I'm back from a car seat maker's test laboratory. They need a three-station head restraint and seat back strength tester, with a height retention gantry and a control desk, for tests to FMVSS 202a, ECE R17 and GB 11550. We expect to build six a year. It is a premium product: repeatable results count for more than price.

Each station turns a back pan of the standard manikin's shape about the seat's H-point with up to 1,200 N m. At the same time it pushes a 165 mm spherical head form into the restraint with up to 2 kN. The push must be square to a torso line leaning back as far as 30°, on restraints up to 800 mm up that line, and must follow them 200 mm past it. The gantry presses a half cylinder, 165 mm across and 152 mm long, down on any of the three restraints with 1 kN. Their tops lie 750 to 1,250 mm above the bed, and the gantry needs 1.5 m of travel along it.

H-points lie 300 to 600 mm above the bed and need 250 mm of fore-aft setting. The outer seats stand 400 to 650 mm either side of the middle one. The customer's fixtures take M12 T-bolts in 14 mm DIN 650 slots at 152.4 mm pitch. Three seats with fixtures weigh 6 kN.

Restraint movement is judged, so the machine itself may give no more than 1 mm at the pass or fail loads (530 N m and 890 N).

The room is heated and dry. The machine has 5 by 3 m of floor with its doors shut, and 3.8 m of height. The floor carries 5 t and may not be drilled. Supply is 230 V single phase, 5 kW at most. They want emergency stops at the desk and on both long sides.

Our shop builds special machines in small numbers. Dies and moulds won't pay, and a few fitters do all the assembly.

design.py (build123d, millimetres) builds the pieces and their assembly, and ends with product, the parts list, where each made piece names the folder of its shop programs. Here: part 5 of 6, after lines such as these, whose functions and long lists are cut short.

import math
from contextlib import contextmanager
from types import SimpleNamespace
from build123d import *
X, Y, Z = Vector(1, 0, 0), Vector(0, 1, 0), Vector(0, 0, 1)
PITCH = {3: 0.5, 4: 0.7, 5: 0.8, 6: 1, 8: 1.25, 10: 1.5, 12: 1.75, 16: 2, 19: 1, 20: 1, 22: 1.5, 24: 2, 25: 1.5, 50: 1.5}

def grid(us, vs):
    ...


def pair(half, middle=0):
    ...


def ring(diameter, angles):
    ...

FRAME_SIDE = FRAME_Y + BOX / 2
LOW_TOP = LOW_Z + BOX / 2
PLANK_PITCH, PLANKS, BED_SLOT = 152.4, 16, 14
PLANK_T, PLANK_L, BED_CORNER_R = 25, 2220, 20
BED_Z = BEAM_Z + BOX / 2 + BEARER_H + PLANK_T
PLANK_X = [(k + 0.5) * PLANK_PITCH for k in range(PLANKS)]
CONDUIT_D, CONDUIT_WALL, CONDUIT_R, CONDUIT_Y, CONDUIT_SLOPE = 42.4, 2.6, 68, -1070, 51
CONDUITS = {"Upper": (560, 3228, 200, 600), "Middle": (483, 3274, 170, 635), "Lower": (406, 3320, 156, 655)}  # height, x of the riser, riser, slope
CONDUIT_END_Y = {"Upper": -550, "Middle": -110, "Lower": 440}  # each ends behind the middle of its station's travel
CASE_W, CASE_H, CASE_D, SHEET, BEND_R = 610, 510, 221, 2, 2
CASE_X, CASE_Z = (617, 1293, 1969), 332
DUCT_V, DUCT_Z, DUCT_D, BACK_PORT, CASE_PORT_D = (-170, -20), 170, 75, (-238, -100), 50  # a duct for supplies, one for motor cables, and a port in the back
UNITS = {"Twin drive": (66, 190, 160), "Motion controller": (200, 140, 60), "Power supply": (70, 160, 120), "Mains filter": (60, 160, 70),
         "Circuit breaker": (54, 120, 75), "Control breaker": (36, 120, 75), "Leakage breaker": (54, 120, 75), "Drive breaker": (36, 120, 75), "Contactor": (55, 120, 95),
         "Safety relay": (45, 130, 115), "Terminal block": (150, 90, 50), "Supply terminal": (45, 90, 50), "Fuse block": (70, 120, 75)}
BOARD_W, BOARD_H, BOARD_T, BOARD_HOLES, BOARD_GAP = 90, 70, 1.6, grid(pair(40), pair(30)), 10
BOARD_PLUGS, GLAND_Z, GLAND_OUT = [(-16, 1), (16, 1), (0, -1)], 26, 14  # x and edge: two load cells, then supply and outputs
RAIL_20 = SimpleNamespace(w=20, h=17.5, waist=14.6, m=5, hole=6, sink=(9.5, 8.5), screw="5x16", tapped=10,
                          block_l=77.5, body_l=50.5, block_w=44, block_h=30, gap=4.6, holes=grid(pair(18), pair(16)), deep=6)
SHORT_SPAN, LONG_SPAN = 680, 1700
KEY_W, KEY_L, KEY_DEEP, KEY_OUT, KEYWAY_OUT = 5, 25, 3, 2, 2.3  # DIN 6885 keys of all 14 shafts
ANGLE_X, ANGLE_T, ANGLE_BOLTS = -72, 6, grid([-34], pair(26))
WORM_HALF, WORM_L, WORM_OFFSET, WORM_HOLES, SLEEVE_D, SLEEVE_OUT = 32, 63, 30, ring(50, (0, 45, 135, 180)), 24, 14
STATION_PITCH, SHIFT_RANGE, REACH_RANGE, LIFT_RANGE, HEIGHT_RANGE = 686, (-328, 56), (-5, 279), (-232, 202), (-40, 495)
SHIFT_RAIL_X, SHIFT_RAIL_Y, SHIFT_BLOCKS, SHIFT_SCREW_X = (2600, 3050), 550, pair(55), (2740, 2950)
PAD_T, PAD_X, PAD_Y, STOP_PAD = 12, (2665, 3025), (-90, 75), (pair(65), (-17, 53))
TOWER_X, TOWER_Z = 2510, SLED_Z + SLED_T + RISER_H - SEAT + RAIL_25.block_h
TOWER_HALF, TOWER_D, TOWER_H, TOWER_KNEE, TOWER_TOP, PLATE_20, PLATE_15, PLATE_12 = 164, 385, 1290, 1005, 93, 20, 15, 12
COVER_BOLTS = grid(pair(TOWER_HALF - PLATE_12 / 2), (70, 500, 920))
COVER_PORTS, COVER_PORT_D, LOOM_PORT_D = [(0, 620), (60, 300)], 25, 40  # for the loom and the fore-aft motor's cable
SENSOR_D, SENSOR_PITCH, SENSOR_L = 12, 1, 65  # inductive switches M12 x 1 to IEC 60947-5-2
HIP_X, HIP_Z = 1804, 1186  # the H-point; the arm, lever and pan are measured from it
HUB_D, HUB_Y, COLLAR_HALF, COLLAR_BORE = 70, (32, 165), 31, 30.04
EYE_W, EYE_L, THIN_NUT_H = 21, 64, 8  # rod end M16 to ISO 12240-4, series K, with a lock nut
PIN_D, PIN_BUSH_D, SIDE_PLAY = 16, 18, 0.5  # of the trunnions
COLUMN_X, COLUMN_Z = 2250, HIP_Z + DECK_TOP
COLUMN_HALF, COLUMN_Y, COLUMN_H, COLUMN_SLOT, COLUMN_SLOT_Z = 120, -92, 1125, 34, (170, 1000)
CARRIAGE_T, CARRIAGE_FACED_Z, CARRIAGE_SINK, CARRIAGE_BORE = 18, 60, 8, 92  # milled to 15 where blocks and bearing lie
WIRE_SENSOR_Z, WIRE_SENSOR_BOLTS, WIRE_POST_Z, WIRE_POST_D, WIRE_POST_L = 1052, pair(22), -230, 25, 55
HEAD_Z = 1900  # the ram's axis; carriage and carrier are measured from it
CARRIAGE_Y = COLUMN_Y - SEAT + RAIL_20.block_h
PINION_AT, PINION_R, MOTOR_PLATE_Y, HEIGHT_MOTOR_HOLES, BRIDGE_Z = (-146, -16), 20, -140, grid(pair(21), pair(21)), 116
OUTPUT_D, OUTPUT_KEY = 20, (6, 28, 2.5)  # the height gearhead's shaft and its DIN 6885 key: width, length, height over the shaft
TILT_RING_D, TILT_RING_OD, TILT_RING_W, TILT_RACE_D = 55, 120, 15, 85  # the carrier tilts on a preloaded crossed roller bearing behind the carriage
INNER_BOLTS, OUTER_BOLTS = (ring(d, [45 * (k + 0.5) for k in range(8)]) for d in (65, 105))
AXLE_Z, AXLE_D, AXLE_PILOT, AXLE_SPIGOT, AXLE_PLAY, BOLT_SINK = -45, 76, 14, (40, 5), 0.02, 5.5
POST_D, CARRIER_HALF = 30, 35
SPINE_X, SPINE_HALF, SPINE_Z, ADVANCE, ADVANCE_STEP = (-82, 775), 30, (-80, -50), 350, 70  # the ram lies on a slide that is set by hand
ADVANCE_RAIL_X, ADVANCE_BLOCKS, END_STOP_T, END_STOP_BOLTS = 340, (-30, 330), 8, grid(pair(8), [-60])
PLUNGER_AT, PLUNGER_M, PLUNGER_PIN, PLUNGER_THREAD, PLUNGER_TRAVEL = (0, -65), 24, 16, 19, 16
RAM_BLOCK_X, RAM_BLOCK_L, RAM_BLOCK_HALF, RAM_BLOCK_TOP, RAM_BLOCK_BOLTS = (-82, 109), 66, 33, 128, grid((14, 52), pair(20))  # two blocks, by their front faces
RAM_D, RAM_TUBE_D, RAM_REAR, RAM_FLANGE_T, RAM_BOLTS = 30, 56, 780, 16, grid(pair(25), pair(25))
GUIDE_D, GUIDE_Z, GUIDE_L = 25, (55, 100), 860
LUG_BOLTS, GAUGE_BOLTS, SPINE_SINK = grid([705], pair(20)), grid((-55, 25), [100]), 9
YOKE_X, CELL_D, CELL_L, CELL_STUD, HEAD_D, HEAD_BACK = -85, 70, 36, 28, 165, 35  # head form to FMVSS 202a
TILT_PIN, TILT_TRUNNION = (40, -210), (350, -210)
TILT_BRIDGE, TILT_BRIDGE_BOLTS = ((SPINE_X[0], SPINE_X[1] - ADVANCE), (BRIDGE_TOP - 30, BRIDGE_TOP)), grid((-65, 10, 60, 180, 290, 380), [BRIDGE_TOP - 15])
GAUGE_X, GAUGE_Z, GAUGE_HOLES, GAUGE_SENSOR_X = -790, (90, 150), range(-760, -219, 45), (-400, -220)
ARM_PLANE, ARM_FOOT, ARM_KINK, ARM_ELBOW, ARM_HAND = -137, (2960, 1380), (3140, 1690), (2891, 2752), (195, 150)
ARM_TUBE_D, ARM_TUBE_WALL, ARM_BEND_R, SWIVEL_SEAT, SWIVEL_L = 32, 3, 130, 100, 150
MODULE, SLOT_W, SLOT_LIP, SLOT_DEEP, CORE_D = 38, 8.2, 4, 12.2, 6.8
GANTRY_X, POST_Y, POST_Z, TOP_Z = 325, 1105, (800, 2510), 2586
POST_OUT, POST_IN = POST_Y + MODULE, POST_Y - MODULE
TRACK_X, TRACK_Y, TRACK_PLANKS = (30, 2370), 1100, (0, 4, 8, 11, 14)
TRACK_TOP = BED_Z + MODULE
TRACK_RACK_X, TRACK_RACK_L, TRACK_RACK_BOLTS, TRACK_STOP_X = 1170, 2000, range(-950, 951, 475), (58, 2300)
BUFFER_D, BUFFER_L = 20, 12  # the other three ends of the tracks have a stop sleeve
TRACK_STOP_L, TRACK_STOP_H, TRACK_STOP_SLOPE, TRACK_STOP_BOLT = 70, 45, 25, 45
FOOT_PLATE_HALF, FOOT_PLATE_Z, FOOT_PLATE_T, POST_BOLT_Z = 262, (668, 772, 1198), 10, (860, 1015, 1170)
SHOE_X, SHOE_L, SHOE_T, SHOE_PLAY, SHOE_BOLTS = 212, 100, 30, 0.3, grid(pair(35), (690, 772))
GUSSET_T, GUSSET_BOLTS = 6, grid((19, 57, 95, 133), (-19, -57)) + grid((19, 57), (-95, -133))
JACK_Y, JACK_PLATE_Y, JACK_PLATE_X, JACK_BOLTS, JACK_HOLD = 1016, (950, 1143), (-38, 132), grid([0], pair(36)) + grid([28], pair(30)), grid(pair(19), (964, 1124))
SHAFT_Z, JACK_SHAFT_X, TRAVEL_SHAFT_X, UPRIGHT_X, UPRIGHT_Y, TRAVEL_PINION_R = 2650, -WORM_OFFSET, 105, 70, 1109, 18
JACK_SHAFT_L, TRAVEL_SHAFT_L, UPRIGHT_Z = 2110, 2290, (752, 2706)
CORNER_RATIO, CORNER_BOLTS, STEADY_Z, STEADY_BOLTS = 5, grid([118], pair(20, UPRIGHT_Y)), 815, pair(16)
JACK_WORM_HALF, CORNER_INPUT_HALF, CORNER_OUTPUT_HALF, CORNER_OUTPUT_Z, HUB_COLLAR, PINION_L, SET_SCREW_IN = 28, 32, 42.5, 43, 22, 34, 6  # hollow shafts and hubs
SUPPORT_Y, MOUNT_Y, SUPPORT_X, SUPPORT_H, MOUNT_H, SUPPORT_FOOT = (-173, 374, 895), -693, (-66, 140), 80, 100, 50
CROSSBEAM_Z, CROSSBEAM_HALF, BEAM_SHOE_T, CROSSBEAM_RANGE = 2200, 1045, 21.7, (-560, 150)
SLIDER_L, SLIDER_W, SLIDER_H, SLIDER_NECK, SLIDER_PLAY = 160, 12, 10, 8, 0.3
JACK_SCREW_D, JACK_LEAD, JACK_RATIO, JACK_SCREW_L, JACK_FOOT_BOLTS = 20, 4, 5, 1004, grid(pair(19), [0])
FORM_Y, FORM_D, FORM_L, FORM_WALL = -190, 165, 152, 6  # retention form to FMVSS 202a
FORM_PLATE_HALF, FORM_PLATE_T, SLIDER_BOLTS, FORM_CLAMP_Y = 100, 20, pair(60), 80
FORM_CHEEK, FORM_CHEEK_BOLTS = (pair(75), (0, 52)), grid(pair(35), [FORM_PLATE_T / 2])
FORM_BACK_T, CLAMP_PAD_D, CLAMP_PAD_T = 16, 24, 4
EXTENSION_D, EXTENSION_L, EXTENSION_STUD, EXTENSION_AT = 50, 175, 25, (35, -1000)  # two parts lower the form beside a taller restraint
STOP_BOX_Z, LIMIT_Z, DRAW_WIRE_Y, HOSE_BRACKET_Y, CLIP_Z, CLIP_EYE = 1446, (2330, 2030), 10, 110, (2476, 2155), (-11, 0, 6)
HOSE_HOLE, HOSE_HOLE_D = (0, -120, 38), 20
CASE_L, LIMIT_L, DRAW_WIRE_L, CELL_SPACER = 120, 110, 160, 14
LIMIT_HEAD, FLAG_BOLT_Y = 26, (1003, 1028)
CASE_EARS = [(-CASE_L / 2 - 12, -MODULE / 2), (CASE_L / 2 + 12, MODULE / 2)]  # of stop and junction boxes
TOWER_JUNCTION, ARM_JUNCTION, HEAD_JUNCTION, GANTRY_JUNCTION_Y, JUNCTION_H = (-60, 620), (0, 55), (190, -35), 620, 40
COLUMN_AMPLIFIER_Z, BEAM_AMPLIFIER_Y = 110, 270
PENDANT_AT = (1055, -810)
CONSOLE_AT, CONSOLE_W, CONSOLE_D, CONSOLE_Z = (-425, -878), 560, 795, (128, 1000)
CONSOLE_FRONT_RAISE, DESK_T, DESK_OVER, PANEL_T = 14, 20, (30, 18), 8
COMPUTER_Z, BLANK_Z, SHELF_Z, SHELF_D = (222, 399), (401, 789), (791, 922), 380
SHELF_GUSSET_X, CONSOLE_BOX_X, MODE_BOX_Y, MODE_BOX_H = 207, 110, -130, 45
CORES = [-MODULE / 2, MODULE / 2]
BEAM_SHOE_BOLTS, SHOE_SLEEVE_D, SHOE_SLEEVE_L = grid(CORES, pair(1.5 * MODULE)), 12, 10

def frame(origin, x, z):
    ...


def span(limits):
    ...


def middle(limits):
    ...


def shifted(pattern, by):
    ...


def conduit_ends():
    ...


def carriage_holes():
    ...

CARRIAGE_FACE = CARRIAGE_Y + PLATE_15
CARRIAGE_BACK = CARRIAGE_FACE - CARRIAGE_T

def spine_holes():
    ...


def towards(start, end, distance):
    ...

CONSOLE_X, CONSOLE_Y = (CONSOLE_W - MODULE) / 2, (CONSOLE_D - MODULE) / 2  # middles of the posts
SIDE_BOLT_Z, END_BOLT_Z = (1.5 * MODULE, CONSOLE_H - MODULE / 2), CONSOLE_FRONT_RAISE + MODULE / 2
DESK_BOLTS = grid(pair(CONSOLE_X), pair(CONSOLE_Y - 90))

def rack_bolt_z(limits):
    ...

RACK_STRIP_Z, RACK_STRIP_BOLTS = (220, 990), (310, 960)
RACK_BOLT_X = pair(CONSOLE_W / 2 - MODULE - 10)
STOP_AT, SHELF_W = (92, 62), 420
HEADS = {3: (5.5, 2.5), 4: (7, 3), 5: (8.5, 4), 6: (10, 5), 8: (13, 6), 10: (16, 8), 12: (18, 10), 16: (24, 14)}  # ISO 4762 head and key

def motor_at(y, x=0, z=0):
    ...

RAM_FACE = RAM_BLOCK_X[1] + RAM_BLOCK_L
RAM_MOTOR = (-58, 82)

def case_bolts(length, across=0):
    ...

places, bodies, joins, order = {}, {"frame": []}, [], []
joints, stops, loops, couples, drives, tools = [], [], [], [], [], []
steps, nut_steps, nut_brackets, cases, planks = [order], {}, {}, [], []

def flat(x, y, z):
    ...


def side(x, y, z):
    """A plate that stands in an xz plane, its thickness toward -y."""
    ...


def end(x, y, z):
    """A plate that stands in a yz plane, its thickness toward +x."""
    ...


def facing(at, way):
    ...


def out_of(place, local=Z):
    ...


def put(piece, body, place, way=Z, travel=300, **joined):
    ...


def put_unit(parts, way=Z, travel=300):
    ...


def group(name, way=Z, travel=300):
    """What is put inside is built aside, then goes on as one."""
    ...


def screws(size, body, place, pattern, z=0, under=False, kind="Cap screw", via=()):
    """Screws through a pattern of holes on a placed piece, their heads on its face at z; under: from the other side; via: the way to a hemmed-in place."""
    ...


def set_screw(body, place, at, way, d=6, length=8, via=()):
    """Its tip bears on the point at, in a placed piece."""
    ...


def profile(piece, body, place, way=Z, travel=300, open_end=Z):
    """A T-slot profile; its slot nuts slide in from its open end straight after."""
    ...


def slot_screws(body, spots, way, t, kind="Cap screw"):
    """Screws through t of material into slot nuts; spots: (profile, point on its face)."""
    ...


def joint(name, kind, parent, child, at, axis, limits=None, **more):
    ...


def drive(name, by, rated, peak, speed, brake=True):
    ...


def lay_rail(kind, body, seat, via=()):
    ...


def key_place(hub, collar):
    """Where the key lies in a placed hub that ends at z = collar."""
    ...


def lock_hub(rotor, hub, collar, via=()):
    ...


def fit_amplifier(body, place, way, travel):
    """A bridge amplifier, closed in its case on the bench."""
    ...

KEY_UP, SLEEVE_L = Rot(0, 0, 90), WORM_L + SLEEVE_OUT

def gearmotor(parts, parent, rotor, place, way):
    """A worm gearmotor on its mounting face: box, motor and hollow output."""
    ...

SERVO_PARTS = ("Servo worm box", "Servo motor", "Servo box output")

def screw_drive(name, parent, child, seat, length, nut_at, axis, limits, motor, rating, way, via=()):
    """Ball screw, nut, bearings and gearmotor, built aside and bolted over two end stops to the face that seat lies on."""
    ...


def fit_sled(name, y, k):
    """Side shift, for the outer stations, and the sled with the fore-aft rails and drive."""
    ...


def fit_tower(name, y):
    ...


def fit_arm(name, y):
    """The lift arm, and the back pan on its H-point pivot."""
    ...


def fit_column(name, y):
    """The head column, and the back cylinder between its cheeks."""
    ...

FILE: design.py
def fit_carriage(name, y, rack, bars):
    carriage, rotor, head = f"{name} carriage", f"{name} pinion", flat(COLUMN_X, y, HEAD_Z)
    face, bearing = head * side(0, CARRIAGE_FACE, 0), head * side(0, CARRIAGE_Y, AXLE_Z)
    motor = head * side(PINION_AT[0], MOTOR_PLATE_Y - PLATE_12, PINION_AT[1])
    gear = head * frame((PINION_AT[0], COLUMN_Y - PLATE_20 - 20, PINION_AT[1]), -X, Y)
    with group(f"{name} head carriage", Z, 800):
        base = put("Head carriage", carriage, face)
        put("Tilt post", carriage, head * facing((TILT_PIN[0], CARRIAGE_FACE, TILT_PIN[1]), Y), Y, weld=[base])
        put("Cable post", carriage, head * side(ARM_HAND[0], CARRIAGE_BACK, ARM_HAND[1]), -Y, weld=[base])
        bridge = put("Motor bridge", carriage, head * Pos(0, 0, BRIDGE_Z), -Y, weld=[base])
        put("Height motor plate", carriage, head * side(0, MOTOR_PLATE_Y, 0), -Y, weld=[bridge])
        put_unit([("Tilt bearing outer ring", carriage, bearing), ("Tilt bearing inner ring", f"{name} carrier", bearing)], -Y, 30)
        screws("5x20", carriage, bearing, OUTER_BOLTS, TILT_RING_W - BOLT_SINK)
        case, _, output = put_unit([("Height gearhead", carriage, motor), ("Height motor", carriage, motor), ("Height output shaft", rotor, motor * Rot(0, 0, 180))], -Y, 70)
        screws("5x20", carriage, motor, HEIGHT_MOTOR_HOLES, -PLATE_12, under=True)
        pinion = put("Height pinion", rotor, gear, Y, 40)
        set_screw(rotor, gear, (OUTPUT_D / 2 - 1, 0, PINION_L - SET_SCREW_IN), X)
    screws("5x12", carriage, face, carriage_holes(), CARRIAGE_SINK, under=True, via=[Y * 60, Z * 900])
    post = put("Wire post", carriage, seat := face * Pos(0, WIRE_POST_Z, PLATE_15), -Y, 80)
    screws("12x70", carriage, seat, [(0, 0)], WIRE_POST_L, via=[-Y * 60, Z * 900])
    joint(rotor, "hinge", carriage, rotor, gear.position, Y)
    stops.extend({"joint": f"{name} height", "at": at, "between": [post, bar]} for at, bar in zip(HEIGHT_RANGE, bars))
    couples.append({"follows": rotor, "drive": f"{name} height", "ratio": math.degrees(1 / PINION_R), "between": [pinion, rack], "unit": True})
    drive(f"{name} height", [case, output], 1800, 4000, 31)

def fit_carrier(name, y):
    """The tilting carrier: a bridge between two sides, on the carriage's bearing, and the tilt cylinder under it."""
    carriage, carrier, cylinder, rod = (f"{name} {part}" for part in ("carriage", "carrier", "tilt cylinder", "tilt rod"))
    head = flat(COLUMN_X, y, HEAD_Z)
    inboard, ladder = head * side(0, -CARRIER_HALF, 0), head * side(0, CARRIER_HALF + PLATE_15, 0)
    trunnion, pin = head * Pos(TILT_TRUNNION[0], 0, TILT_TRUNNION[1]), head * Pos(TILT_PIN[0], 0, TILT_PIN[1])
    with group(f"{name} head carrier", [Y * 45, Z * 900]):
        cheek = put("Tilt cheek", carrier, inboard)
        put("Trunnion bush", carrier, inboard * Pos(*TILT_TRUNNION), -Y, 20, press=[cheek])
        put("Tilt axle", carrier, inboard * Pos(0, AXLE_Z, PLATE_12), -Y, 20)
        bridge = put("Tilt bridge", carrier, ladder * Pos(0, 0, PLATE_15), Y)
        screws("6x20", carrier, inboard, TILT_BRIDGE_BOLTS, PLATE_12 - BOLT_SINK - 1)
        for x in ADVANCE_BLOCKS:
            put("Advance guide carriage", carrier, seat := head * frame((x, 0, SPINE_Z[0]), X, -Z))
            screws("5x35", carrier, seat, RAIL_20.holes, SPINE_Z[0] - TILT_BRIDGE[1][0])
    screws("5x35", carrier, inboard * Pos(0, AXLE_Z, 0), INNER_BOLTS, BOLT_SINK, under=True, via=[Y * 80, Z * 900])
    case, _, tilter = put_unit([("Tilt cylinder", cylinder, trunnion), ("Tilt motor", cylinder, trunnion), ("Tilt rod", rod, trunnion)], Y, 120)
    put("Pivot screw", carriage, pin * facing(Y * 8, Y), [Y * 100, Z * 900])
    with group(f"{name} carrier side", Y, 60):
        frame_plate = put("Carrier frame", carrier, ladder)
        put("Trunnion bush", carrier, ladder * Pos(*TILT_TRUNNION), Y, 20, press=[frame_plate])
        put("Junction box", carrier, box := ladder * Pos(*HEAD_JUNCTION) * Rot(180, 0, 0), Y)
        screws("8x20", carrier, box, CASE_EARS, 6)
        if y < 0:
            put("Gauge beam", carrier, beam := ladder * Pos(0, 0, -PLATE_20), Y)
            screws("8x30", carrier, beam, GAUGE_BOLTS, under=True)
            put("Gauge sensor", carrier, sensor := head * Pos(middle(GAUGE_SENSOR_X), CARRIER_HALF + PLATE_15 + PLATE_20 / 2, GAUGE_Z[1]))
            screws("4x12", carrier, sensor, grid(pair(span(GAUGE_SENSOR_X) / 2), [0]), 6)
    screws("6x30", carrier, ladder, TILT_BRIDGE_BOLTS, under=True)
    for s in (-1, 1):
        put("Pivot screw", cylinder, trunnion * facing(Y * s * (CARRIER_HALF + PLATE_15 + SIDE_PLAY), s * Y), s * Y, 35)
    raised = {"after": {f"{name} height": 100}} if y < 0 else {}  # no latch: the controller first lifts the gauge beam clear of the pan
    joint(f"{name} tilt", "hinge", carriage, carrier, head.position + Z * AXLE_Z, -Y, [0, 35], **raised)
    joint(cylinder, "hinge", carrier, cylinder, trunnion.position, -Y, [-2, 2])
    joint(rod, "slide", cylinder, rod, trunnion.position, -X, [-4, 106])
    loops.append({"between": [rod, carriage], "at": tuple(pin.position), "axis": tuple(Y)})
    drive(f"{name} tilt", [case, tilter], 320, 750, 10)
    return bridge


def fit_ram(name, y, bridge):
    """The ram with its guide rods, load cell and head form, on a slide that is set before the carrier is tilted."""
    carrier, slide, ram, plunger = (f"{name} {part}" for part in ("carrier", "slide", "ram", "plunger"))
    head, nose = flat(COLUMN_X, y, HEAD_Z), YOKE_X - PLATE_20 - CELL_L
    under, yoke = head * frame((0, 0, SPINE_Z[0] + SPINE_SINK), X, -Z), head * end(YOKE_X - PLATE_20, 0, 0)
    ends = [head * frame((x, 0, 0), s * Y, s * X) for x, s in zip(SPINE_X, (-1, 1))]
    with group(f"{name} ram unit", X, 950):
        spine = put("Ram slide", slide, head)
        lay_rail("Advance", slide, head * frame((ADVANCE_RAIL_X, 0, SPINE_Z[0]), X, -Z))
        blocks = []
        for x, which in zip(RAM_BLOCK_X, ("front", "rear")):
            with group(f"{name} {which} ram block", Z, 20):
                blocks.append(put("Ram block", slide, head * Pos(x, 0, 0)))
                for z in GUIDE_Z:
                    put("Ball bush", slide, head * end(x, 0, z), -X, 70, press=blocks[-1:])
        tube, _, pusher = put_unit([("Ram tube", slide, head), ("Ram drive", slide, head), ("Ram rod", ram, head)], X, 950)
        screws("8x35", slide, under, spine_holes())
        for s in (-1, 1):
            screws("6x30", slide, head * end(RAM_FACE, 0, 0), [spot for spot in RAM_BOLTS if spot[0] * s > 0], RAM_FLANGE_T, via=[s * Y * 100])
        put_unit([("Guide rod", ram, head * end(YOKE_X, 0, z)) for z in GUIDE_Z], -X, GUIDE_L + 10)
        bar = put("Ram yoke", ram, yoke, -X, 60)
        screws("8x35", ram, yoke, grid([0], GUIDE_Z), under=True)
        washer = put("Rod stop washer", ram, tail := head * end(YOKE_X + GUIDE_L, 0, GUIDE_Z[1]), X, 90)
        screws("8x20", ram, tail, [(0, 0)], 3)
    plates = []
    for seat in ends:
        plates.append(put("Slide stop", slide, seat, out_of(seat), 10))
        screws("6x20", slide, seat, END_STOP_BOLTS, END_STOP_T)
    put("Load cell", ram, head * frame((nose, 0, 0), -Z, -X), -X, 30)
    form = put("Head form", ram, head * facing((nose - HEAD_BACK, 0, 0), -X), -X, 40)
    seat = head * facing((PLUNGER_AT[0], CARRIER_HALF + PLATE_15, PLUNGER_AT[1]), Y)
    body, pin = put_unit([("Plunger body", carrier, seat), ("Plunger pin", plunger, seat)], [Y * 100, Z * 900])
    limits = [YOKE_X - RAM_BLOCK_X[0], YOKE_X + GUIDE_L - RAM_FACE]
    joint(plunger, "slide", carrier, plunger, seat.position, Y, [0, PLUNGER_TRAVEL], holds_by=[pin, body])
    joint(f"{name} advance", "slide", carrier, slide, head.position, -X, [0, ADVANCE], after={plunger: PLUNGER_TRAVEL}, holds_by=[pin, spine])
    joint(f"{name} push", "slide", slide, ram, head.position, -X, limits)
    stops.extend({"joint": f"{name} advance", "at": at, "between": [stop, bridge]} for at, stop in zip((0, ADVANCE), plates))
    stops.extend({"joint": f"{name} push", "at": at, "between": list(two)} for at, two in zip(limits, zip((bar, washer), blocks)))
    drive(f"{name} push", [tube, pusher], 2000, 2500, 50)
    tools.append({"on": form, "at": (COLUMN_X + nose - HEAD_BACK - HEAD_D / 2, y, HEAD_Z), "payload_kg": 0})


def fit_cable_arm(name, y):
    """Two tubes that lead the loom from the tower to the head carriage."""
    lower, upper = f"{name} lower cable arm", f"{name} upper cable arm"
    foot, kink, elbow, hand = (Vector(x, y + ARM_PLANE, z) for x, z in (ARM_FOOT, ARM_KINK, ARM_ELBOW, (COLUMN_X + ARM_HAND[0], HEAD_Z + ARM_HAND[1])))
    links = [(lower, "Lower cable arm", side(*foot), Y, [("Swivel eye", foot, kink, Y), ("Swivel lug", elbow, kink, -Y)]),
             (upper, "Upper cable arm", facing(towards(hand, elbow, SWIVEL_SEAT), elbow - hand), (hand - elbow).normalized().cross(Y), [("Swivel eye", elbow, hand, Y), ("Swivel eye", hand, elbow, -Y)])]
    for body, tube, place, way, fittings in links:
        with group(body, [Y * 12, X * 400] if body == lower else [(elbow - hand).normalized().cross(Y) * 35, Z * 500]):
            put(tube, body, place)
            for piece, at, aim, up in fittings:
                put(piece, body, seat := frame(at, aim - at, up), (at - aim).normalized(), 60)
                set_screw(body, seat, (SWIVEL_L - 22, 0, ARM_TUBE_D / 2), Z, 6, 10)
    for body, at, way in ((f"{name} tower", foot, Y), (lower, elbow, Y), (f"{name} carriage", hand, -Y)):
        put("Pivot screw", body, facing(at + way * 16, way), way, 35)
    joint(lower, "hinge", f"{name} tower", lower, foot, Y, [-40, 30])
    joint(upper, "hinge", lower, upper, elbow, Y, [-25, 50])
    loops.append({"between": [upper, f"{name} carriage"], "at": tuple(hand), "axis": tuple(Y)})


def fit_stations():
    stations = {"right": -STATION_PITCH, "centre": 0, "left": STATION_PITCH}
    for x, name in zip(SHIFT_SCREW_X, ("right", "left")):
        y = stations[name]
        screw_drive(f"{name} shift", "frame", f"{name} sled", frame((x, LONG_SPAN / 2, LOW_TOP + PAD_T), -Y, Z), LONG_SPAN, LONG_SPAN / 2 - y,
                    Y * math.copysign(1, y), SHIFT_RANGE, SERVO_PARTS, (1200, 2500, 8.3), Z)
    for name in ("centre", "right", "left"):
        y = stations[name]
        fit_sled(name, y, int(y > 0))
        fit_tower(name, y)
        fit_arm(name, y)
        with group(f"{name} tower cover", [X * 110, Z * 1100]):
            sheet = put("Tower cover", f"{name} tower", cover := end(TOWER_X + TOWER_D, y, TOWER_Z))
            for grommet, port in zip(("Loom grommet", "Cover grommet"), COVER_PORTS):
                put(grommet, f"{name} tower", cover * Pos(*port, 3), X, 20, press=[sheet])
        screws("5x12", f"{name} tower", cover, COVER_BOLTS, 3, kind="Button screw", via=[X * 100, Z * 1100])
        fit_carriage(name, y, *fit_column(name, y))
        fit_ram(name, y, fit_carrier(name, y))
        fit_cable_arm(name, y)
        wire_station(name, y)


def stop_sleeve(x, s, way):
    """An end stop on a track's outer slot; its nut slides in from the nearer end."""
    seat = frame((x, s * (TRACK_Y + MODULE / 2), TRACK_TOP), X, Z)
    put("Slot nut", "frame", seat, way, 100)
    sleeve = put("Stop sleeve", "frame", seat, Z, 20)
    screws("8x22", "frame", seat, [(0, 0)], BUFFER_L)
    return sleeve


def fit_tracks():
    racks = []
    for s in (-1, 1):
        slot_y = s * (TRACK_Y - MODULE / 2)
        track = profile("Gantry track", "frame", frame((TRACK_X[0], s * TRACK_Y, BED_Z + MODULE / 2), Z, X), open_end=-Z)
        slot_screws("frame", [(track, (PLANK_X[k], slot_y, BED_Z)) for k in TRACK_PLANKS], -Z, PLANK_T)
        racks.append(put("Travel rack", "frame", frame((TRACK_RACK_X, slot_y, TRACK_TOP), s * X, Z)))
        slot_screws("frame", [(track, (TRACK_RACK_X + u, slot_y, TRACK_TOP)) for u in TRACK_RACK_BOLTS], Z, 10)
    stop_sleeve(TRACK_STOP_X[1] + BUFFER_D / 2, -1, X)
    rear = put("Track stop", "frame", flat(TRACK_STOP_X[1], TRACK_Y, TRACK_TOP))
    slot_screws("frame", [(track, (TRACK_STOP_X[1] + TRACK_STOP_BOLT, TRACK_Y + v, TRACK_TOP)) for v in CORES], Z, PLATE_20)
    return racks, rear


def fit_posts():
    posts = {}
    for s in (-1, 1):
        outside = frame((GANTRY_X, s * POST_OUT, 0), -s * X, s * Y)
        with group("near post" if s < 0 else "far post", -X, 620):
            posts[s] = profile("Gantry post", "gantry", flat(GANTRY_X, s * POST_Y, POST_Z[0]))
            put("Gantry foot plate", "gantry", side(GANTRY_X, s * POST_OUT + FOOT_PLATE_T * (s > 0), BED_Z), s * Y)
            slot_screws("gantry", [(posts[s], (GANTRY_X + u, s * POST_OUT, z)) for u, z in grid(CORES, POST_BOLT_Z)], s * Y, FOOT_PLATE_T, "Button screw")
            shoes = []
            for x in pair(SHOE_X):
                shoes.append(put("Gantry shoe", "gantry", frame((GANTRY_X + x, s * POST_OUT, BED_Z), s * X, -s * Y), -s * Y))
                screws("6x30", "gantry", outside, shifted(SHOE_BOLTS, (-s * x, 0)), FOOT_PLATE_T, kind="Button screw")
            steady = put("Shaft steady", "gantry", seat := frame((GANTRY_X + UPRIGHT_X, s * UPRIGHT_Y, STEADY_Z - PLATE_20 / 2), -s * X, Z), -s * Y)
            screws("6x20", "gantry", outside, grid([u - s * UPRIGHT_X for u in STEADY_BOLTS], [STEADY_Z]), FOOT_PLATE_T, kind="Button screw")
            put("Shaft bush", "gantry", seat * Pos(0, 0, PLATE_20), Z, 30, press=[steady])
    box = frame((GANTRY_X, -POST_OUT, STOP_BOX_Z), Z, -Y)
    put_unit([("Stop box", "gantry", box), ("Stop box button", "gantry", box)], -Y)
    slot_screws("gantry", [(posts[-1], (box * Pos(*spot)).position) for spot in CASE_EARS], -Y, 6, "Button screw")
    for z in CLIP_Z:
        put("Cable clip", "gantry", side(GANTRY_X + MODULE / 2, -POST_OUT, z), -Y, 20, snap=[posts[-1]])
    for z in LIMIT_Z:  # the upper one ends the travel, the lower one is its reference
        put("Limit switch", "gantry", seat := frame((GANTRY_X - MODULE, POST_Y + MODULE / 2, z), -Z, -X), -X)
        slot_screws("gantry", [(posts[1], (seat * Pos(*spot)).position) for spot in case_bolts(LIMIT_L)], -X, 6, "Button screw")
    return posts, shoes


def fit_crossbeam(posts):
    top, low = CROSSBEAM_Z + 2 * MODULE, CROSSBEAM_Z - 2 * MODULE
    inner = Vector(GANTRY_X + MODULE / 2, POST_IN, 0)
    lower, = slot_screws("gantry", [(posts[1], inner + Z * (low - 20 + CROSSBEAM_RANGE[0] - HEADS[8][0] / 2))], -Y, 0)
    under = flat(GANTRY_X, FORM_Y, low - SLIDER_PLAY - FORM_PLATE_T)
    cell_z, clamp = -CELL_SPACER - CELL_L, flat(GANTRY_X, FORM_Y + FORM_CLAMP_Y, low - CLAMP_PAD_T)
    with group("crossbeam", Z, 500):
        beam = profile("Crossbeam", "crossbeam", frame((GANTRY_X, -CROSSBEAM_HALF, CROSSBEAM_Z), -X, Y))
        with group("retention form", Y, 1400):
            carriage = put("Form plate", "form", under)
            pad = put("Clamp pad", "form", clamp)
            for x in CORES:
                put("Form slider", "form", under * Pos(x, 0, FORM_PLATE_T))
            screws("5x30", "form", under, grid(CORES, SLIDER_BOLTS), under=True)
            put("Clamp lever", "form clamp", clamp * Rot(0, 0, 90), -Z, 30)
            put("Form cheek", "form", cheek := under * frame((-MODULE - 8, 0, 0), -Y, -X), -X, 20)
            screws("5x16", "form", cheek, FORM_CHEEK_BOLTS, GUSSET_T, kind="Button screw")
            put("Set screw M16x50", "form", under * Pos(0, 0, FORM_PLATE_T - 1), -Z, 70)
            put("Cell spacer", "form", under * Pos(0, 0, -CELL_SPACER), -Z, 70)
            put("Load cell", "form", under * frame((0, 0, cell_z), -X, -Z), -Z, 40)
            put("Thin nut M16", "form", nut := under * Pos(0, 0, cell_z - THIN_NUT_H), -Z, 40)  # locks the form with its axis fore and aft
            with group("form weldment", -Z, 40):
                back = put("Form back", "form", shell := nut * Pos(0, 0, -FORM_BACK_T))
                form = put("Form shell", "form", shell, -Z, weld=[back])
        shoes, jack_screws = [], []
        for s in (-1, 1):
            shoes.append(put("Beam shoe", "crossbeam", seat := frame((GANTRY_X, s * CROSSBEAM_HALF, CROSSBEAM_Z), -s * X, s * Y), s * Y))
            put_unit([("Shoe sleeve", "crossbeam", seat * Pos(*spot, SHOE_SLEEVE_L)) for spot in BEAM_SHOE_BOLTS], s * Y, 30)
            screws("8x25", "crossbeam", seat, BEAM_SHOE_BOLTS, SHOE_SLEEVE_L + 2)
            jack_screws.append(put("Jack screw", "crossbeam", flat(GANTRY_X, s * JACK_Y, top)))
            slot_screws("crossbeam", [(beam, (GANTRY_X + u, s * JACK_Y, top)) for u, _ in JACK_FOOT_BOLTS], Z, 10)
        bracket = put("Hose bracket", "crossbeam", seat := flat(GANTRY_X - MODULE, HOSE_BRACKET_Y, top))
        put("Hose grommet", "crossbeam", seat * facing(HOSE_HOLE, -X), -X, 20, press=[bracket])
        slot_screws("crossbeam", [(beam, (GANTRY_X - MODULE / 2, y, top)) for y in pair(120, HOSE_BRACKET_Y)], Z, ANGLE_T)
        fit_amplifier("crossbeam", case := frame((GANTRY_X + MODULE, BEAM_AMPLIFIER_Y, CROSSBEAM_Z), Y, X), X, 60)
        slot_screws("crossbeam", [(beam, (case * Pos(*spot)).position) for spot in CASE_EARS], X, 6, "Button screw")
        put("Switch flag", "crossbeam", flat(GANTRY_X - MODULE, 0, CROSSBEAM_Z - MODULE / 2 - PLATE_20 / 2), -X)
        slot_screws("crossbeam", [(beam, (GANTRY_X - MODULE, y, CROSSBEAM_Z - MODULE / 2)) for y in FLAG_BOLT_Y], -X, 10, "Button screw")
        put("Beam cheek", "crossbeam", frame((GANTRY_X - MODULE, -CROSSBEAM_HALF + 10, top - MODULE), -Y, -X), -X)
        slot_screws("crossbeam", [(beam, (GANTRY_X - MODULE, 40 - CROSSBEAM_HALF, top - MODULE + z)) for z in CORES], -X, GUSSET_T, "Button screw")
    seat = frame(inner + Z * (top + CROSSBEAM_RANGE[1] + HEADS[8][0] / 2), Z, -Y)
    put("Slot nut", "gantry", seat, Z, 120)
    upper, = screws("8x10", "gantry", seat, [(0, 0)])
    reach = [s * (CROSSBEAM_HALF - FORM_PLATE_HALF) - FORM_Y for s in (-1, 1)]
    joint("crossbeam", "slide", "gantry", "crossbeam", (GANTRY_X, 0, CROSSBEAM_Z), Z, CROSSBEAM_RANGE)
    joint("form", "slide", "crossbeam", "form", under.position, Y, reach, after={"form clamp": 180}, holds_by=[pad, beam])
    joint("form clamp", "screw", "form", "form clamp", clamp.position, -Z, [0, 180], pitch=PITCH[8])  # half a turn frees it; it can be screwed right out
    stops.extend({"joint": "crossbeam", "at": at, "between": [shoes[1], screw]} for at, screw in zip(CROSSBEAM_RANGE, (lower, upper)))
    stops.extend({"joint": "form", "at": at, "between": [carriage, shoe]} for at, shoe in zip(reach, shoes))
    tools.append({"on": form, "at": (GANTRY_X, FORM_Y, shell.position.Z - FORM_D / 2), "payload_kg": 0})
    return jack_screws


def fit_gantry():
    racks, rear = fit_tracks()
    posts, shoes = fit_posts()
    _, front = (stop_sleeve(TRACK_STOP_X[0] - BUFFER_D / 2, s, -X) for s in (-1, 1))
    jack_screws = fit_crossbeam(posts)
    beam = profile("Top beam", "gantry", frame((GANTRY_X, -POST_OUT, TOP_Z - MODULE), -X, Y), Z, 800)
    for s, face in grid((-1, 1), (-1, 1)):
        x = GANTRY_X + face * MODULE
        put("Corner gusset", "gantry", frame((x + face * GUSSET_T * (s == face), s * POST_OUT, TOP_Z), -s * Y, -s * X), face * X, 50)
        slot_screws("gantry", [(beam if v > -2 * MODULE else posts[s], (x, s * (POST_OUT - u), TOP_Z + v)) for u, v in GUSSET_BOLTS], face * X, GUSSET_T, "Button screw")
    put("Draw-wire sensor", "gantry", seat := frame((GANTRY_X + MODULE / 2, DRAW_WIRE_Y, TOP_Z - 2 * MODULE), Y, -Z), X, 100)
    slot_screws("gantry", [(beam, (seat * Pos(*spot)).position) for spot in case_bolts(DRAW_WIRE_L)], -Z, 6, "Button screw")
    put("Bus box", "gantry", seat := frame((GANTRY_X + MODULE, GANTRY_JUNCTION_Y, TOP_Z - MODULE), Y, X), X, 100)
    slot_screws("gantry", [(beam, (seat * Pos(*spot)).position) for spot in CASE_EARS], X, 6, "Button screw")
    shafts = {"jack shaft": JACK_SHAFT_X, "travel shaft": TRAVEL_SHAFT_X}
    for y in SUPPORT_Y:
        support = put("Shaft support", "gantry", flat(GANTRY_X, y, TOP_Z))
        slot_screws("gantry", [(beam, (GANTRY_X + u, y + 30, TOP_Z)) for u in CORES], Z, ANGLE_T)
        for x in shafts.values():
            put("Shaft bush", "gantry", side(GANTRY_X + x, y, SHAFT_Z), -Y, 20, press=[support])
    put("Gearmotor mount", "gantry", flat(GANTRY_X, MOUNT_Y, TOP_Z))
    slot_screws("gantry", [(beam, (GANTRY_X + u, MOUNT_Y + 30, TOP_Z)) for u in CORES], Z, ANGLE_T)
    motors, hubs, deck = {}, [], TOP_Z + PLATE_12
    for (rotor, x), kind in zip(shafts.items(), ("Jack", "Travel")):
        face = side(GANTRY_X + x, MOUNT_Y, SHAFT_Z)
        motors[rotor] = gearmotor((f"{kind} worm box", f"{kind} motor", f"{kind} box output"), "gantry", rotor, face, -Y)
        screws("6x16", "gantry", face, WORM_HOLES, -ANGLE_T, under=True)
        hubs.append((rotor, face * KEY_UP, SLEEVE_L))
        joint(rotor, "hinge", "gantry", rotor, face.position, Y)
    for s, rack, screw in zip((-1, 1), racks, jack_screws):
        upright, jack = "near upright" if s < 0 else "far upright", flat(GANTRY_X, s * JACK_Y, deck)
        put("Jack plate", "gantry", frame((GANTRY_X, s * JACK_Y, deck - PLATE_12 * (s > 0)), X, s * Z), Z, 750)
        slot_screws("gantry", [(beam, (GANTRY_X + u, s * v, TOP_Z)) for u, v in JACK_HOLD], Z, PLATE_12)
        worm_at = frame((GANTRY_X + JACK_SHAFT_X, s * JACK_Y, SHAFT_Z), Z, -s * Y)
        _, worm = put_unit([("Jack case", "gantry", jack), ("Jack worm", "jack shaft", worm_at)], Z, 750)
        screws("6x20", "gantry", jack, JACK_BOLTS, 10)
        turn = Rot(0, 0, -90 * (s > 0))
        corner, input_at = flat(GANTRY_X + UPRIGHT_X, s * UPRIGHT_Y, deck), frame((GANTRY_X + TRAVEL_SHAFT_X, s * UPRIGHT_Y, SHAFT_Z), Z, -s * Y)
        _, crossing, output = put_unit([("Corner box case", "gantry", corner), ("Corner box input", "travel shaft", input_at), ("Corner box output", upright, output_at := corner * Pos(0, 0, CORNER_OUTPUT_Z) * turn)])
        screws("6x20", "gantry", corner, shifted(CORNER_BOLTS, (-UPRIGHT_X, -UPRIGHT_Y)), -PLATE_12, under=True)
        with group(f"{upright} pinion", [Z * 1, X * 60, Z * 300]):
            pinion = put("Travel pinion", upright, low := flat(GANTRY_X + UPRIGHT_X, s * UPRIGHT_Y, UPRIGHT_Z[0]) * turn)
            put("Shaft key", upright, key_place(low, PINION_L), Z, 40)
        put("Upright shaft", upright, low, Z, 2000)
        lock_hub(upright, low, PINION_L, [-s * Y * 100, X * 300, Z * 300])
        hubs += [("jack shaft", worm_at, JACK_WORM_HALF + HUB_COLLAR), ("travel shaft", input_at, CORNER_INPUT_HALF + HUB_COLLAR), (upright, output_at, CORNER_OUTPUT_HALF + HUB_COLLAR)]
        joint(upright, "hinge", "gantry", upright, low.position, Z)
        couples.append({"follows": upright, "drive": "gantry", "ratio": -s * math.degrees(1 / TRAVEL_PINION_R), "between": [pinion, rack], "unit": True})
        if s < 0:
            couples.append({"follows": "travel shaft", "drive": upright, "ratio": CORNER_RATIO, "between": [crossing, output], "unit": True})
            couples.append({"follows": "jack shaft", "drive": "crossbeam", "ratio": 360 * JACK_RATIO / JACK_LEAD, "between": [worm, screw], "unit": True})
    put("Jack shaft", "jack shaft", frame((GANTRY_X + JACK_SHAFT_X, -JACK_SHAFT_L / 2, SHAFT_Z), Z, Y), -Y, 2300)
    put("Travel shaft", "travel shaft", frame((GANTRY_X + TRAVEL_SHAFT_X, -TRAVEL_SHAFT_L / 2, SHAFT_Z), Z, Y), -Y, 2400)
    for rotor, hub, collar in hubs:
        put("Shaft key", rotor, key_place(hub, collar), [out_of(hub) * (KEY_L + 2), out_of(hub, X) * 20])
        lock_hub(rotor, hub, collar)
    limits = [TRACK_STOP_X[0] - GANTRY_X + SHOE_X + SHOE_L / 2, TRACK_STOP_X[1] - GANTRY_X - SHOE_X - SHOE_L / 2]
    joint("gantry", "slide", "frame", "gantry", (GANTRY_X, TRACK_Y, TRACK_TOP), X, limits, after={"crossbeam": CROSSBEAM_RANGE[1]})  # no latch: the controller first lifts the form clear of the heads
    stops.extend({"joint": "gantry", "at": at, "between": list(two)} for at, two in zip(limits, zip(shoes, (front, rear))))
    drive("gantry", motors["travel shaft"], 1000, 2000, 70)
    drive("crossbeam", motors["jack shaft"], 2500, 5000, 8, brake=False)


def fit_console():
    origin = flat(*CONSOLE_AT, CONSOLE_Z[0])
    with group("console", -X, 300):
        posts, tops = {}, []
        for sy in (-1, 1):
            with group("console front" if sy < 0 else "console rear", sy * Y, 100):
                rail = profile("Console end rail", "console", origin * end(MODULE / 2 - CONSOLE_X, sy * CONSOLE_Y, CONSOLE_FRONT_RAISE + MODULE))
                for sx in (-1, 1):
                    posts[sx, sy] = profile("Console post", "console", foot := origin * Pos(sx * CONSOLE_X, sy * CONSOLE_Y, 0), sx * X, 100)
                    screws("8x55", "console", foot * facing((sx * MODULE / 2, 0, END_BOLT_Z), sx * X), [(0, 0)], kind="Button screw")
                    trail = foot * Rot(0, 0, 160 if sx < 0 else 100)
                    put_unit([("Castor fork", "console", trail), ("Castor wheel", "console", trail)], -Z, 40)
        for sx in (-1, 1):
            along = origin * frame((sx * CONSOLE_X, MODULE / 2 - CONSOLE_Y, 0), -X, Y)
            put("Console side rail", "console", along * Pos(0, MODULE, 0), sx * X, 100)
            panel = put("Console side panel", "console", origin * end(sx * CONSOLE_X - PANEL_T / 2, 0, 2 * MODULE - SLOT_DEEP), Z, 900)
            if sx < 0:
                put("Panel coupling", "console", port := facing((CONSOLE_AT[0] - CONSOLE_X - PANEL_T / 2, *CONSOLE_PORT[1:]), -X), -X, 30)
                put("Coupling nut", "console", port * Pos(0, 0, -PANEL_T) * Rot(180, 0, 0), X, 30)
            with group("left top rail" if sx < 0 else "right top rail"):
                tops.append(profile("Console top rail", "console", along * Pos(0, SIDE_BOLT_Z[1], 0)))
        for sy in (-1, 1):
            screws("8x55", "console", origin * frame((0, sy * CONSOLE_D / 2, 0), -sy * X, sy * Y), grid(pair(CONSOLE_X), SIDE_BOLT_Z), kind="Button screw")
        for piece, x in zip(("Outlet box", "Junction box"), pair(CONSOLE_BOX_X)):
            put(piece, "console", box := origin * side(x, CONSOLE_Y - MODULE / 2, CONSOLE_FRONT_RAISE + MODULE), -Y, 100)
            slot_screws("console", [(rail, (box * Pos(*spot)).position) for spot in CASE_EARS], -Y, 6, "Button screw")
        put("Mode box", "console", box := origin * end(CONSOLE_W / 2, MODE_BOX_Y, SIDE_BOLT_Z[1]), X, 50)
        slot_screws("console", [(tops[1], (box * Pos(*spot)).position) for spot in case_bolts(CASE_L)], X, 6, "Button screw")
        put("Console rear panel", "console", origin * side(0, CONSOLE_Y + PANEL_T / 2, CONSOLE_FRONT_RAISE + 2 * MODULE - SLOT_DEEP), Z, 900)
        floor = flat(*CONSOLE_AT, 0)
        for sx, x in zip((-1, 1), RACK_BOLT_X):
            put("Rack strip", "console", floor * Pos(x, -CONSOLE_Y, RACK_STRIP_Z[0]), -Y, 100)
            slot_screws("console", [(posts[sx, -1], (floor * Pos(x + sx * 10, -CONSOLE_Y, z)).position) for z in RACK_STRIP_BOLTS], -sx * X, PLATE_20)
        front = floor * side(0, -CONSOLE_Y - 10, 0)
        put("Computer", "console", front * Pos(0, COMPUTER_Z[0], 0), -Y, 500)
        put("Blank panel", "console", front * Pos(0, BLANK_Z[0], 0), -Y, 50)
        with group("shelf weldment", -Y, 420):
            shelf = put("Printer shelf", "console", floor * frame((0, -CONSOLE_Y - 10 - SHEET, SHELF_Z[1]), -Z, Y))
            for x in (-SHELF_GUSSET_X - SHEET, SHELF_GUSSET_X):
                put("Shelf gusset", "console", floor * end(x, -CONSOLE_Y - 10, SHELF_Z[0] + SHEET), weld=[shelf])
        screws("5x12", "console", front, grid(RACK_BOLT_X, [z for limits in (COMPUTER_Z, BLANK_Z, SHELF_Z) for z in rack_bolt_z(limits)]), SHEET, kind="Button screw")
        put("Stop button", "console", button := front * Pos(STOP_AT[0], SHELF_Z[0] + STOP_AT[1], SHEET), -Y, 30)
        put("Stop contact block", "console", button * Pos(0, 0, -SHEET), [Y * 20, Z * 300])
        put("Printer", "console", floor * Pos(0, 205 - CONSOLE_Y, SHELF_Z[0] + SHEET), rests=[shelf])
        desk = put("Desk top", "console", floor * Pos(0, 0, CONSOLE_Z[1]))
        put("Desk trim", "console", floor * side(0, -CONSOLE_D / 2 - DESK_OVER[1], CONSOLE_Z[1]), -Y, 20, glue=[desk])
        slot_screws("console", [(tops[u > 0], (floor * Pos(u, v, CONSOLE_Z[1])).position) for u, v in DESK_BOLTS], Z, 10)
    for piece, x, y in (("Monitor", 23, 45), ("Keyboard", -70, -225), ("Mouse", 225, -235)):
        put(piece, "console", floor * Pos(x, y, CONSOLE_Z[1] + DESK_T), rests=[desk])
    joint("console", "slide", "frame", "console", (*CONSOLE_AT, 0), -X, [0, 200], loose=True)


def lay_pendant():
    seat = flat(*PENDANT_AT, BED_Z)
    body, *_ = put_unit([("Pendant", "frame", seat), *(("Pendant guard", "frame", seat * Rot(0, 0, turn) * Pos(0, 87, 0)) for turn in (0, 180))])
    joins.extend([body, under, "rests"] for under, x in zip(planks, PLANK_X) if abs(x - PENDANT_AT[0]) < PLANK_PITCH * 0.85)


def lay_extension():
    """The two parts of the retention form's extension stand on the bed, their studs up."""
    for x in pair(EXTENSION_AT[0], PLANK_X[8]):
        put("Form extension", "frame", seat := flat(x, EXTENSION_AT[1], BED_Z), rests=[planks[8]])
        put("Set screw M16x50", "frame", seat * Pos(0, 0, EXTENSION_L + EXTENSION_STUD), Z, 60)
        put("Thin nut M16", "frame", seat * Pos(0, 0, EXTENSION_L), Z, 40)


# ---------------------------------------------------------------- cables

cables, looms, CELL_SOCKET, EARTH_WIRE = [], {}, (CELL_D / 2 + 10, 0, -CELL_L / 2), "#86a62c plastic"
MOTOR_LEAD, BUS_LEAD, MAINS_LEAD, BRANCH_LEAD = 9, 7, 12, 10  # diameters
LOOM_LANES, LOOM_R = ring(2 * MOTOR_LEAD + 0.4, range(0, 360, 60)), CONDUIT_R  # six motor cables round a bus cable


def cable(d, route, radius=0, finish="black rubber"):
    """A cable along corners, rounded as far as its legs allow; a name in the route is the body that the next corners move with."""
    corners = []
    for item in route:
        if isinstance(item, str):
            body = item
        else:
            corners.append((body, Vector(item)))
    legs = [b - a for (_, a), (_, b) in zip(corners, corners[1:])]
    turns = [0, *(math.tan(math.radians(a.get_angle(b)) / 2) for a, b in zip(legs, legs[1:])), 0]
    room = [0.98 * leg.length / max(a + b, 0.01) for leg, a, b in zip(legs, turns, turns[1:])]
    through = [(*corners[0], legs[0])]
    for k, (body, at) in enumerate(corners[1:-1]):
        cut = turns[k + 1] * min(radius or 5 * d, room[k], room[k + 1])
        through += [(body, at - legs[k].normalized() * cut, legs[k]), (body, at + legs[k + 1].normalized() * cut, legs[k + 1])]
    through.append((*corners[-1], legs[-1]))
    cables.append({"d": d, "finish": finish, "through": [[body, [round(v, 1) for v in at], [round(v, 3) for v in way.normalized()]] for body, at, way in through]})


def beside(route, lane):
    """A route moved sideways, for one cable of a loom."""
    corners = [Vector(item) for item in route if not isinstance(item, str)]
    legs = [(b - a).normalized() for a, b in zip(corners, corners[1:])]
    start = Plane(origin=(0, 0, 0), z_dir=legs[0])
    offset = start.x_dir * lane[0] + start.y_dir * lane[1]
    moved = [corners[0] + offset]
    for at, before, after in zip(corners[1:], legs, legs[1:] + legs[-1:]):
        offset -= before * offset.dot(before + after) / before.dot(before + after)
        moved.append(at + offset)
        offset -= after * offset.dot(after)
    return [item if isinstance(item, str) else moved.pop(0) for item in route]


def amplifier_plugs(lead):
    """Through the glands of the amplifier that was placed last: two load cells, then supply and outputs."""
    return [socket("Amplifier case", (x, edge * (BOARD_H / 2 - 4), GLAND_Z), edge * Y, lead) for x, edge in BOARD_PLUGS]


def socket(piece, at, way, lead, k=-1):
    """The last two corners of a cable that plugs into a copy of a piece."""
    place = places[piece][k]
    return (place * Pos(Vector(at) + way * lead)).position, (place * Pos(at)).position


def terminal(unit, k, row, lead=38, across=0):
    _, high, deep = UNITS[unit]
    return socket(unit, (across, row * (high / 4 - 6), deep), Z, lead, k)

def wire_station(name, y):
    def at(*points):
        return [(x, y + v, z) for x, v, z in points]

    def box(k, u, v):
        return socket("Bus box", (u, v, JUNCTION_H), Z, 45, k)

    tower, arm, carrier, slide = (f"{name} {part}" for part in ("tower", "arm", "carrier", "slide"))
    cover, deck = TOWER_X + TOWER_D, COLUMN_Z + PLATE_20 + JUNCTION_H
    loom_z, (low_v, low_z) = TOWER_Z + COVER_PORTS[0][1], (COVER_PORTS[1][0], TOWER_Z + COVER_PORTS[1][1])
    for k, u in ((-2, -50), (-1, 50)):
        cable(4, [tower, *box(-2, u, -20)[::-1], *socket("Proximity switch", (0, 0, -SENSOR_L), -Z, 65, k)])
    for k, v in ((-4, 0), (-3, 20)):
        cable(4, [tower, *box(-2, -50, v)[::-1], *at((2740 + v, -20, 720), (2740 + v, 30, 500)), *socket("Proximity switch", (0, 0, -SENSOR_L), -Z, 50, k)])
    cable(BUS_LEAD, [tower, *box(-2, 30, -20)[::-1], *at((2790, 66, 1040), (2790, 66, 740)), arm, *at((2695, 66, 740), (2695, 66, 1425), (2290, 66, 1425), (2290, 66, deck))], 45)
    back_cell, head_cell, output = sorted(amplifier_plugs(70)[:2], key=lambda plug: plug[0].X) + amplifier_plugs(54)[2:]
    cable(5, [arm, *output[::-1], *at((COLUMN_X, -10, output[0].Z), (COLUMN_X, -10, 1370), (COLUMN_X, 35, 1370), (COLUMN_X, 35, deck))])
    cable(5, [arm, *back_cell[::-1], *at((2090, -66, back_cell[0].Z), (2080, -30, 1425), (2070, -30, 1260), (1985, 0, 1300)), f"{name} back rod", *socket("Back load cell", CELL_SOCKET, X, 50)], 35)
    coil = [*at((2105, -60, 1520), (2060, -20, 1500), (2000, 0, 1610)), f"{name} ram", *socket("Load cell", CELL_SOCKET, X, 60)[:1]]
    cable(5, [arm, *head_cell[::-1], *at((2200, -66, 1520)), *coil, socket("Load cell", CELL_SOCKET, X, 0)[1]], 70)
    cable(14, [arm, *coil], 70)
    hub = (HUB_Y[1] + 8) * (-1 if y > 0 else 1)
    cable(4, [arm, *at((2205, 80, deck), (2205, 80, 1420), (2070, 95, 1420), (2000, 95, 1175), (1960, hub, 1175), (HIP_X + 24, hub, HIP_Z))])
    cable(4, [arm, *at((2290, 35, deck), (2290, 35, 1385), (2290, -47, 1385), (2290, -47, 1500), (COLUMN_X, -60, 1540), (COLUMN_X, -121, 1540), (COLUMN_X + 60, -121, 1540)),
              *socket("Height sensor", (30, 0, 9), X, 30)])
    outlet = socket("Height sensor", (0, -30, 4), -Y, 0)[1]
    cable(1, [arm, outlet, f"{name} carriage", (outlet.X, outlet.Y, HEAD_Z + WIRE_POST_Z + WIRE_POST_D / 2)], finish="stainless steel")  # the draw wire
    top, bottom = pair(-35, HEAD_Z + HEAD_JUNCTION[1])
    cable(MOTOR_LEAD, [carrier, *at((2485, 75, top), (2485, 75, 1960), (2720, 75, 1960)), slide, *at((3125, 70, 1960), (3125, 10, 2115)),
                       *socket("Ram drive", (RAM_REAR - 20, RAM_MOTOR[0], RAM_MOTOR[1] + 42), Z, 90)], 60)
    cable(MOTOR_LEAD, [carrier, *at((2485, 75, bottom), (2485, 75, 1760), (2780, 75, 1760)), f"{name} tilt cylinder", *at((2830, 70, 1590)), *socket("Tilt motor", (290, 0, -50), -Z, 50)])
    cable(MOTOR_LEAD, [carrier, *at((2440, 75, bottom), (2440, 75, 1745), (2300, 75, 1745)), f"{name} carriage", *at((2240, 50, 1630), (2105, 30, 1630), (2090, -186, 1700)),
                       *socket("Height motor", (-140, -48, 34), -Y, 76)])
    head_loom = [tower, *at((2800, -95, 1100), (2855, -100, 1250), (2855, -100, 1530), (3000, -100, 1540)),  # tied along the cable arm
                 f"{name} lower cable arm", *at((3075, -109, 1545), (3160, -109, 1690), (2965, -109, 2520), (3075, -106, 2640), (3020, -100, 2810)),
                 f"{name} upper cable arm", *at((2900, -100, 2800), (2775, -106, 2530), (2640, -106, 2320), (2760, -106, 2230)),
                 f"{name} carriage", *at((2620, -106, 2130), (2440, -106, 2140), (2395, -45, 2240)), carrier, *at((2440, 72, 2190), (2440, 72, top))]
    lanes = ring(MOTOR_LEAD * 1.2, (0, 120, 240))
    if y < 0:
        cable(4, [tower, *box(-2, 50, 20)[::-1], *beside(head_loom, (-9, 0))], LOOM_R)
        cable(4, [carrier, *at((2395, 80, top), (2395, 80, 2069)), *socket("Gauge sensor", (115, 0, 19), X, 60)])
    tails = [[*at((2780, -53, 860), (2780, -53, 600)), *socket("Servo motor", motor_at(95, 44), X, 40)],
             [*at((2800, low_v, 860), (2800, low_v, low_z), (cover + 60, low_v, low_z), (3000, 90, 450)), f"{name} sled" if y else "frame", *socket("Fore-aft motor", motor_at(63, z=-78), -Y, 80)],
             [*at((2822, -105, 880), (2822, -105, 700)), arm, *at((2715, -105, 700)), f"{name} back cylinder", *at((2715, -105, 1400)), *socket("Back cylinder", (360, -62, 0), -Y, 43)],
             *(beside(head_loom, lane) for lane in lanes), list(box(-2, 0, 0))]
    conduit = {"right": "Upper", "centre": "Middle", "left": "Lower"}[name]
    x, end_y = CONDUITS[conduit][1], CONDUIT_END_Y[conduit] + 110
    hanging = [(x, end_y, conduit_ends()[list(CONDUITS).index(conduit)][1]), (x, end_y, 740), tower, *at((cover + 95, 0, 740), (cover + 95, 0, loom_z), (2790, 0, loom_z))]
    looms[conduit] = hanging, tails


def wire_gantry():
    rear, (near, far), beam, clear = GANTRY_X + MODULE + 25, pair(CASE_L / 2, GANTRY_JUNCTION_Y), TOP_Z - MODULE, GANTRY_X + 100
    clips = [(place * Pos(CLIP_EYE)).position for place in places["Cable clip"]]
    looms["gantry"] = [
        [(clear, 480, beam - 10), (rear, 380, beam - 20), (rear, -820, beam - 20), (rear, -820, 2705), (290, -800, 2705), (185, -724, 2740), *socket("Jack motor", motor_at(215, -50), -X, 70)],
        [(clear, 480, beam + 15), (rear, 380, beam + 15), (rear, -520, beam + 15), (465, -600, 2640), *socket("Travel motor", motor_at(63, z=-78), -Y, 60)],
        list(socket("Bus box", (CASE_L / 2, 18, 25), X, 60)),
        [(clear, 480, beam), (rear - 6, 380, beam), (rear - 6, -1175, beam), (clips[0].X, clips[0].Y - 14, beam - 15), clips[0] + Z * 25, clips[1] - Z * 25, *socket("Stop box", (CASE_L / 2, 0, 20), X, 90)]]
    cable(5, ["gantry", (rear + 10, near, beam + 25), (rear + 10, -560, beam + 25), (rear - 20, -620, 2700), (rear - 20, -660, 3030), *socket("Jack motor", motor_at(272, 0, -20), Y, 50)])  # its encoder
    cable(4, ["gantry", (rear, GANTRY_JUNCTION_Y, beam - 35), (rear, GANTRY_JUNCTION_Y, 2490), (rear, 160, 2490), *socket("Draw-wire sensor", (DRAW_WIRE_L / 2, 0, 28), X, 50)])
    cable(4, ["gantry", (rear, far, beam - 22), (rear, 930, beam - 22), (rear, 930, 2495), (265, 930, 2495), *socket("Limit switch", (-LIMIT_L / 2, 0, 22), -X, 50, 0)])
    cable(4, ["gantry", *socket("Limit switch", (LIMIT_L / 2, 0, 22), X, 40, 0)[::-1], (225, 1140, 2190), *socket("Limit switch", (-LIMIT_L / 2, 0, 22), -X, 40, 1)], 80)
    hole, cell, output = tuple(places["Hose grommet"][0].position), amplifier_plugs(95)[0], amplifier_plugs(54)[2]
    hose = [(hole[0] - 70, *hole[1:]), (230, 70, 2170), (250, 170, 2150)]
    cable(5, ["gantry", (rear - 6, far, beam), (rear - 6, 1130, beam), (rear - 14, 1130, 1500), "crossbeam", (rear - 14, 1074, 1500),
              (rear - 14, 1074, CROSSBEAM_Z), (rear - 14, 430, CROSSBEAM_Z), (rear, 360, output[0].Z), *output])
    cable(5, ["crossbeam", *cell[::-1], (hole[0] + 23, 130, hole[2]), (hole[0] + 23, hole[1] + 14, hole[2]), (hole[0] + 9, *hole[1:]), *hose,
              "form", (225, -60, 2040), *socket("Load cell", CELL_SOCKET, X, 60)], 60)
    cable(18, ["crossbeam", (hole[0] - 3, *hole[1:]), *hose], 60)  # its guard hose
    outlet = socket("Draw-wire sensor", (-60, 0, 72), Z, 0)[1]
    cable(1, ["gantry", outlet, "crossbeam", (outlet.X, outlet.Y, CROSSBEAM_Z + 2 * MODULE)], finish="stainless steel")  # the draw wire


def jumper(one, other, d, finish="black rubber"):
    cable(d, ["frame", *one[::-1], *other], finish=finish)


DUCT_LANES = shifted(grid(range(-20, 21, 10), range(-20, 21, 10)), (-FRAME_SIDE - DUCT_Z, CASE_Z + DUCT_V[0]))


def along_duct(start, finish):
    """Two corners in a free lane of the supply duct, between two places in the enclosures."""
    lane, one, other = DUCT_LANES.pop(), Vector(start).X, Vector(finish).X
    way = math.copysign(20, other - one)
    return (one + way, *lane), (other - way, *lane)


def duct(one, other, d, finish="black rubber"):
    cable(d, ["frame", *one[::-1], *along_duct(one[0], other[0]), *other], finish=finish)


def outside(k, u=0, v=0):
    """Through the back port of an enclosure, from inside."""
    x, z = CASE_X[k] + BACK_PORT[0] + u, CASE_Z + BACK_PORT[1] + v
    return (x, -FRAME_SIDE - 125, z), (x, 200 - FRAME_SIDE, z)


def block(row, across, lead=50):
    return terminal("Terminal block", 0, row, lead, across)
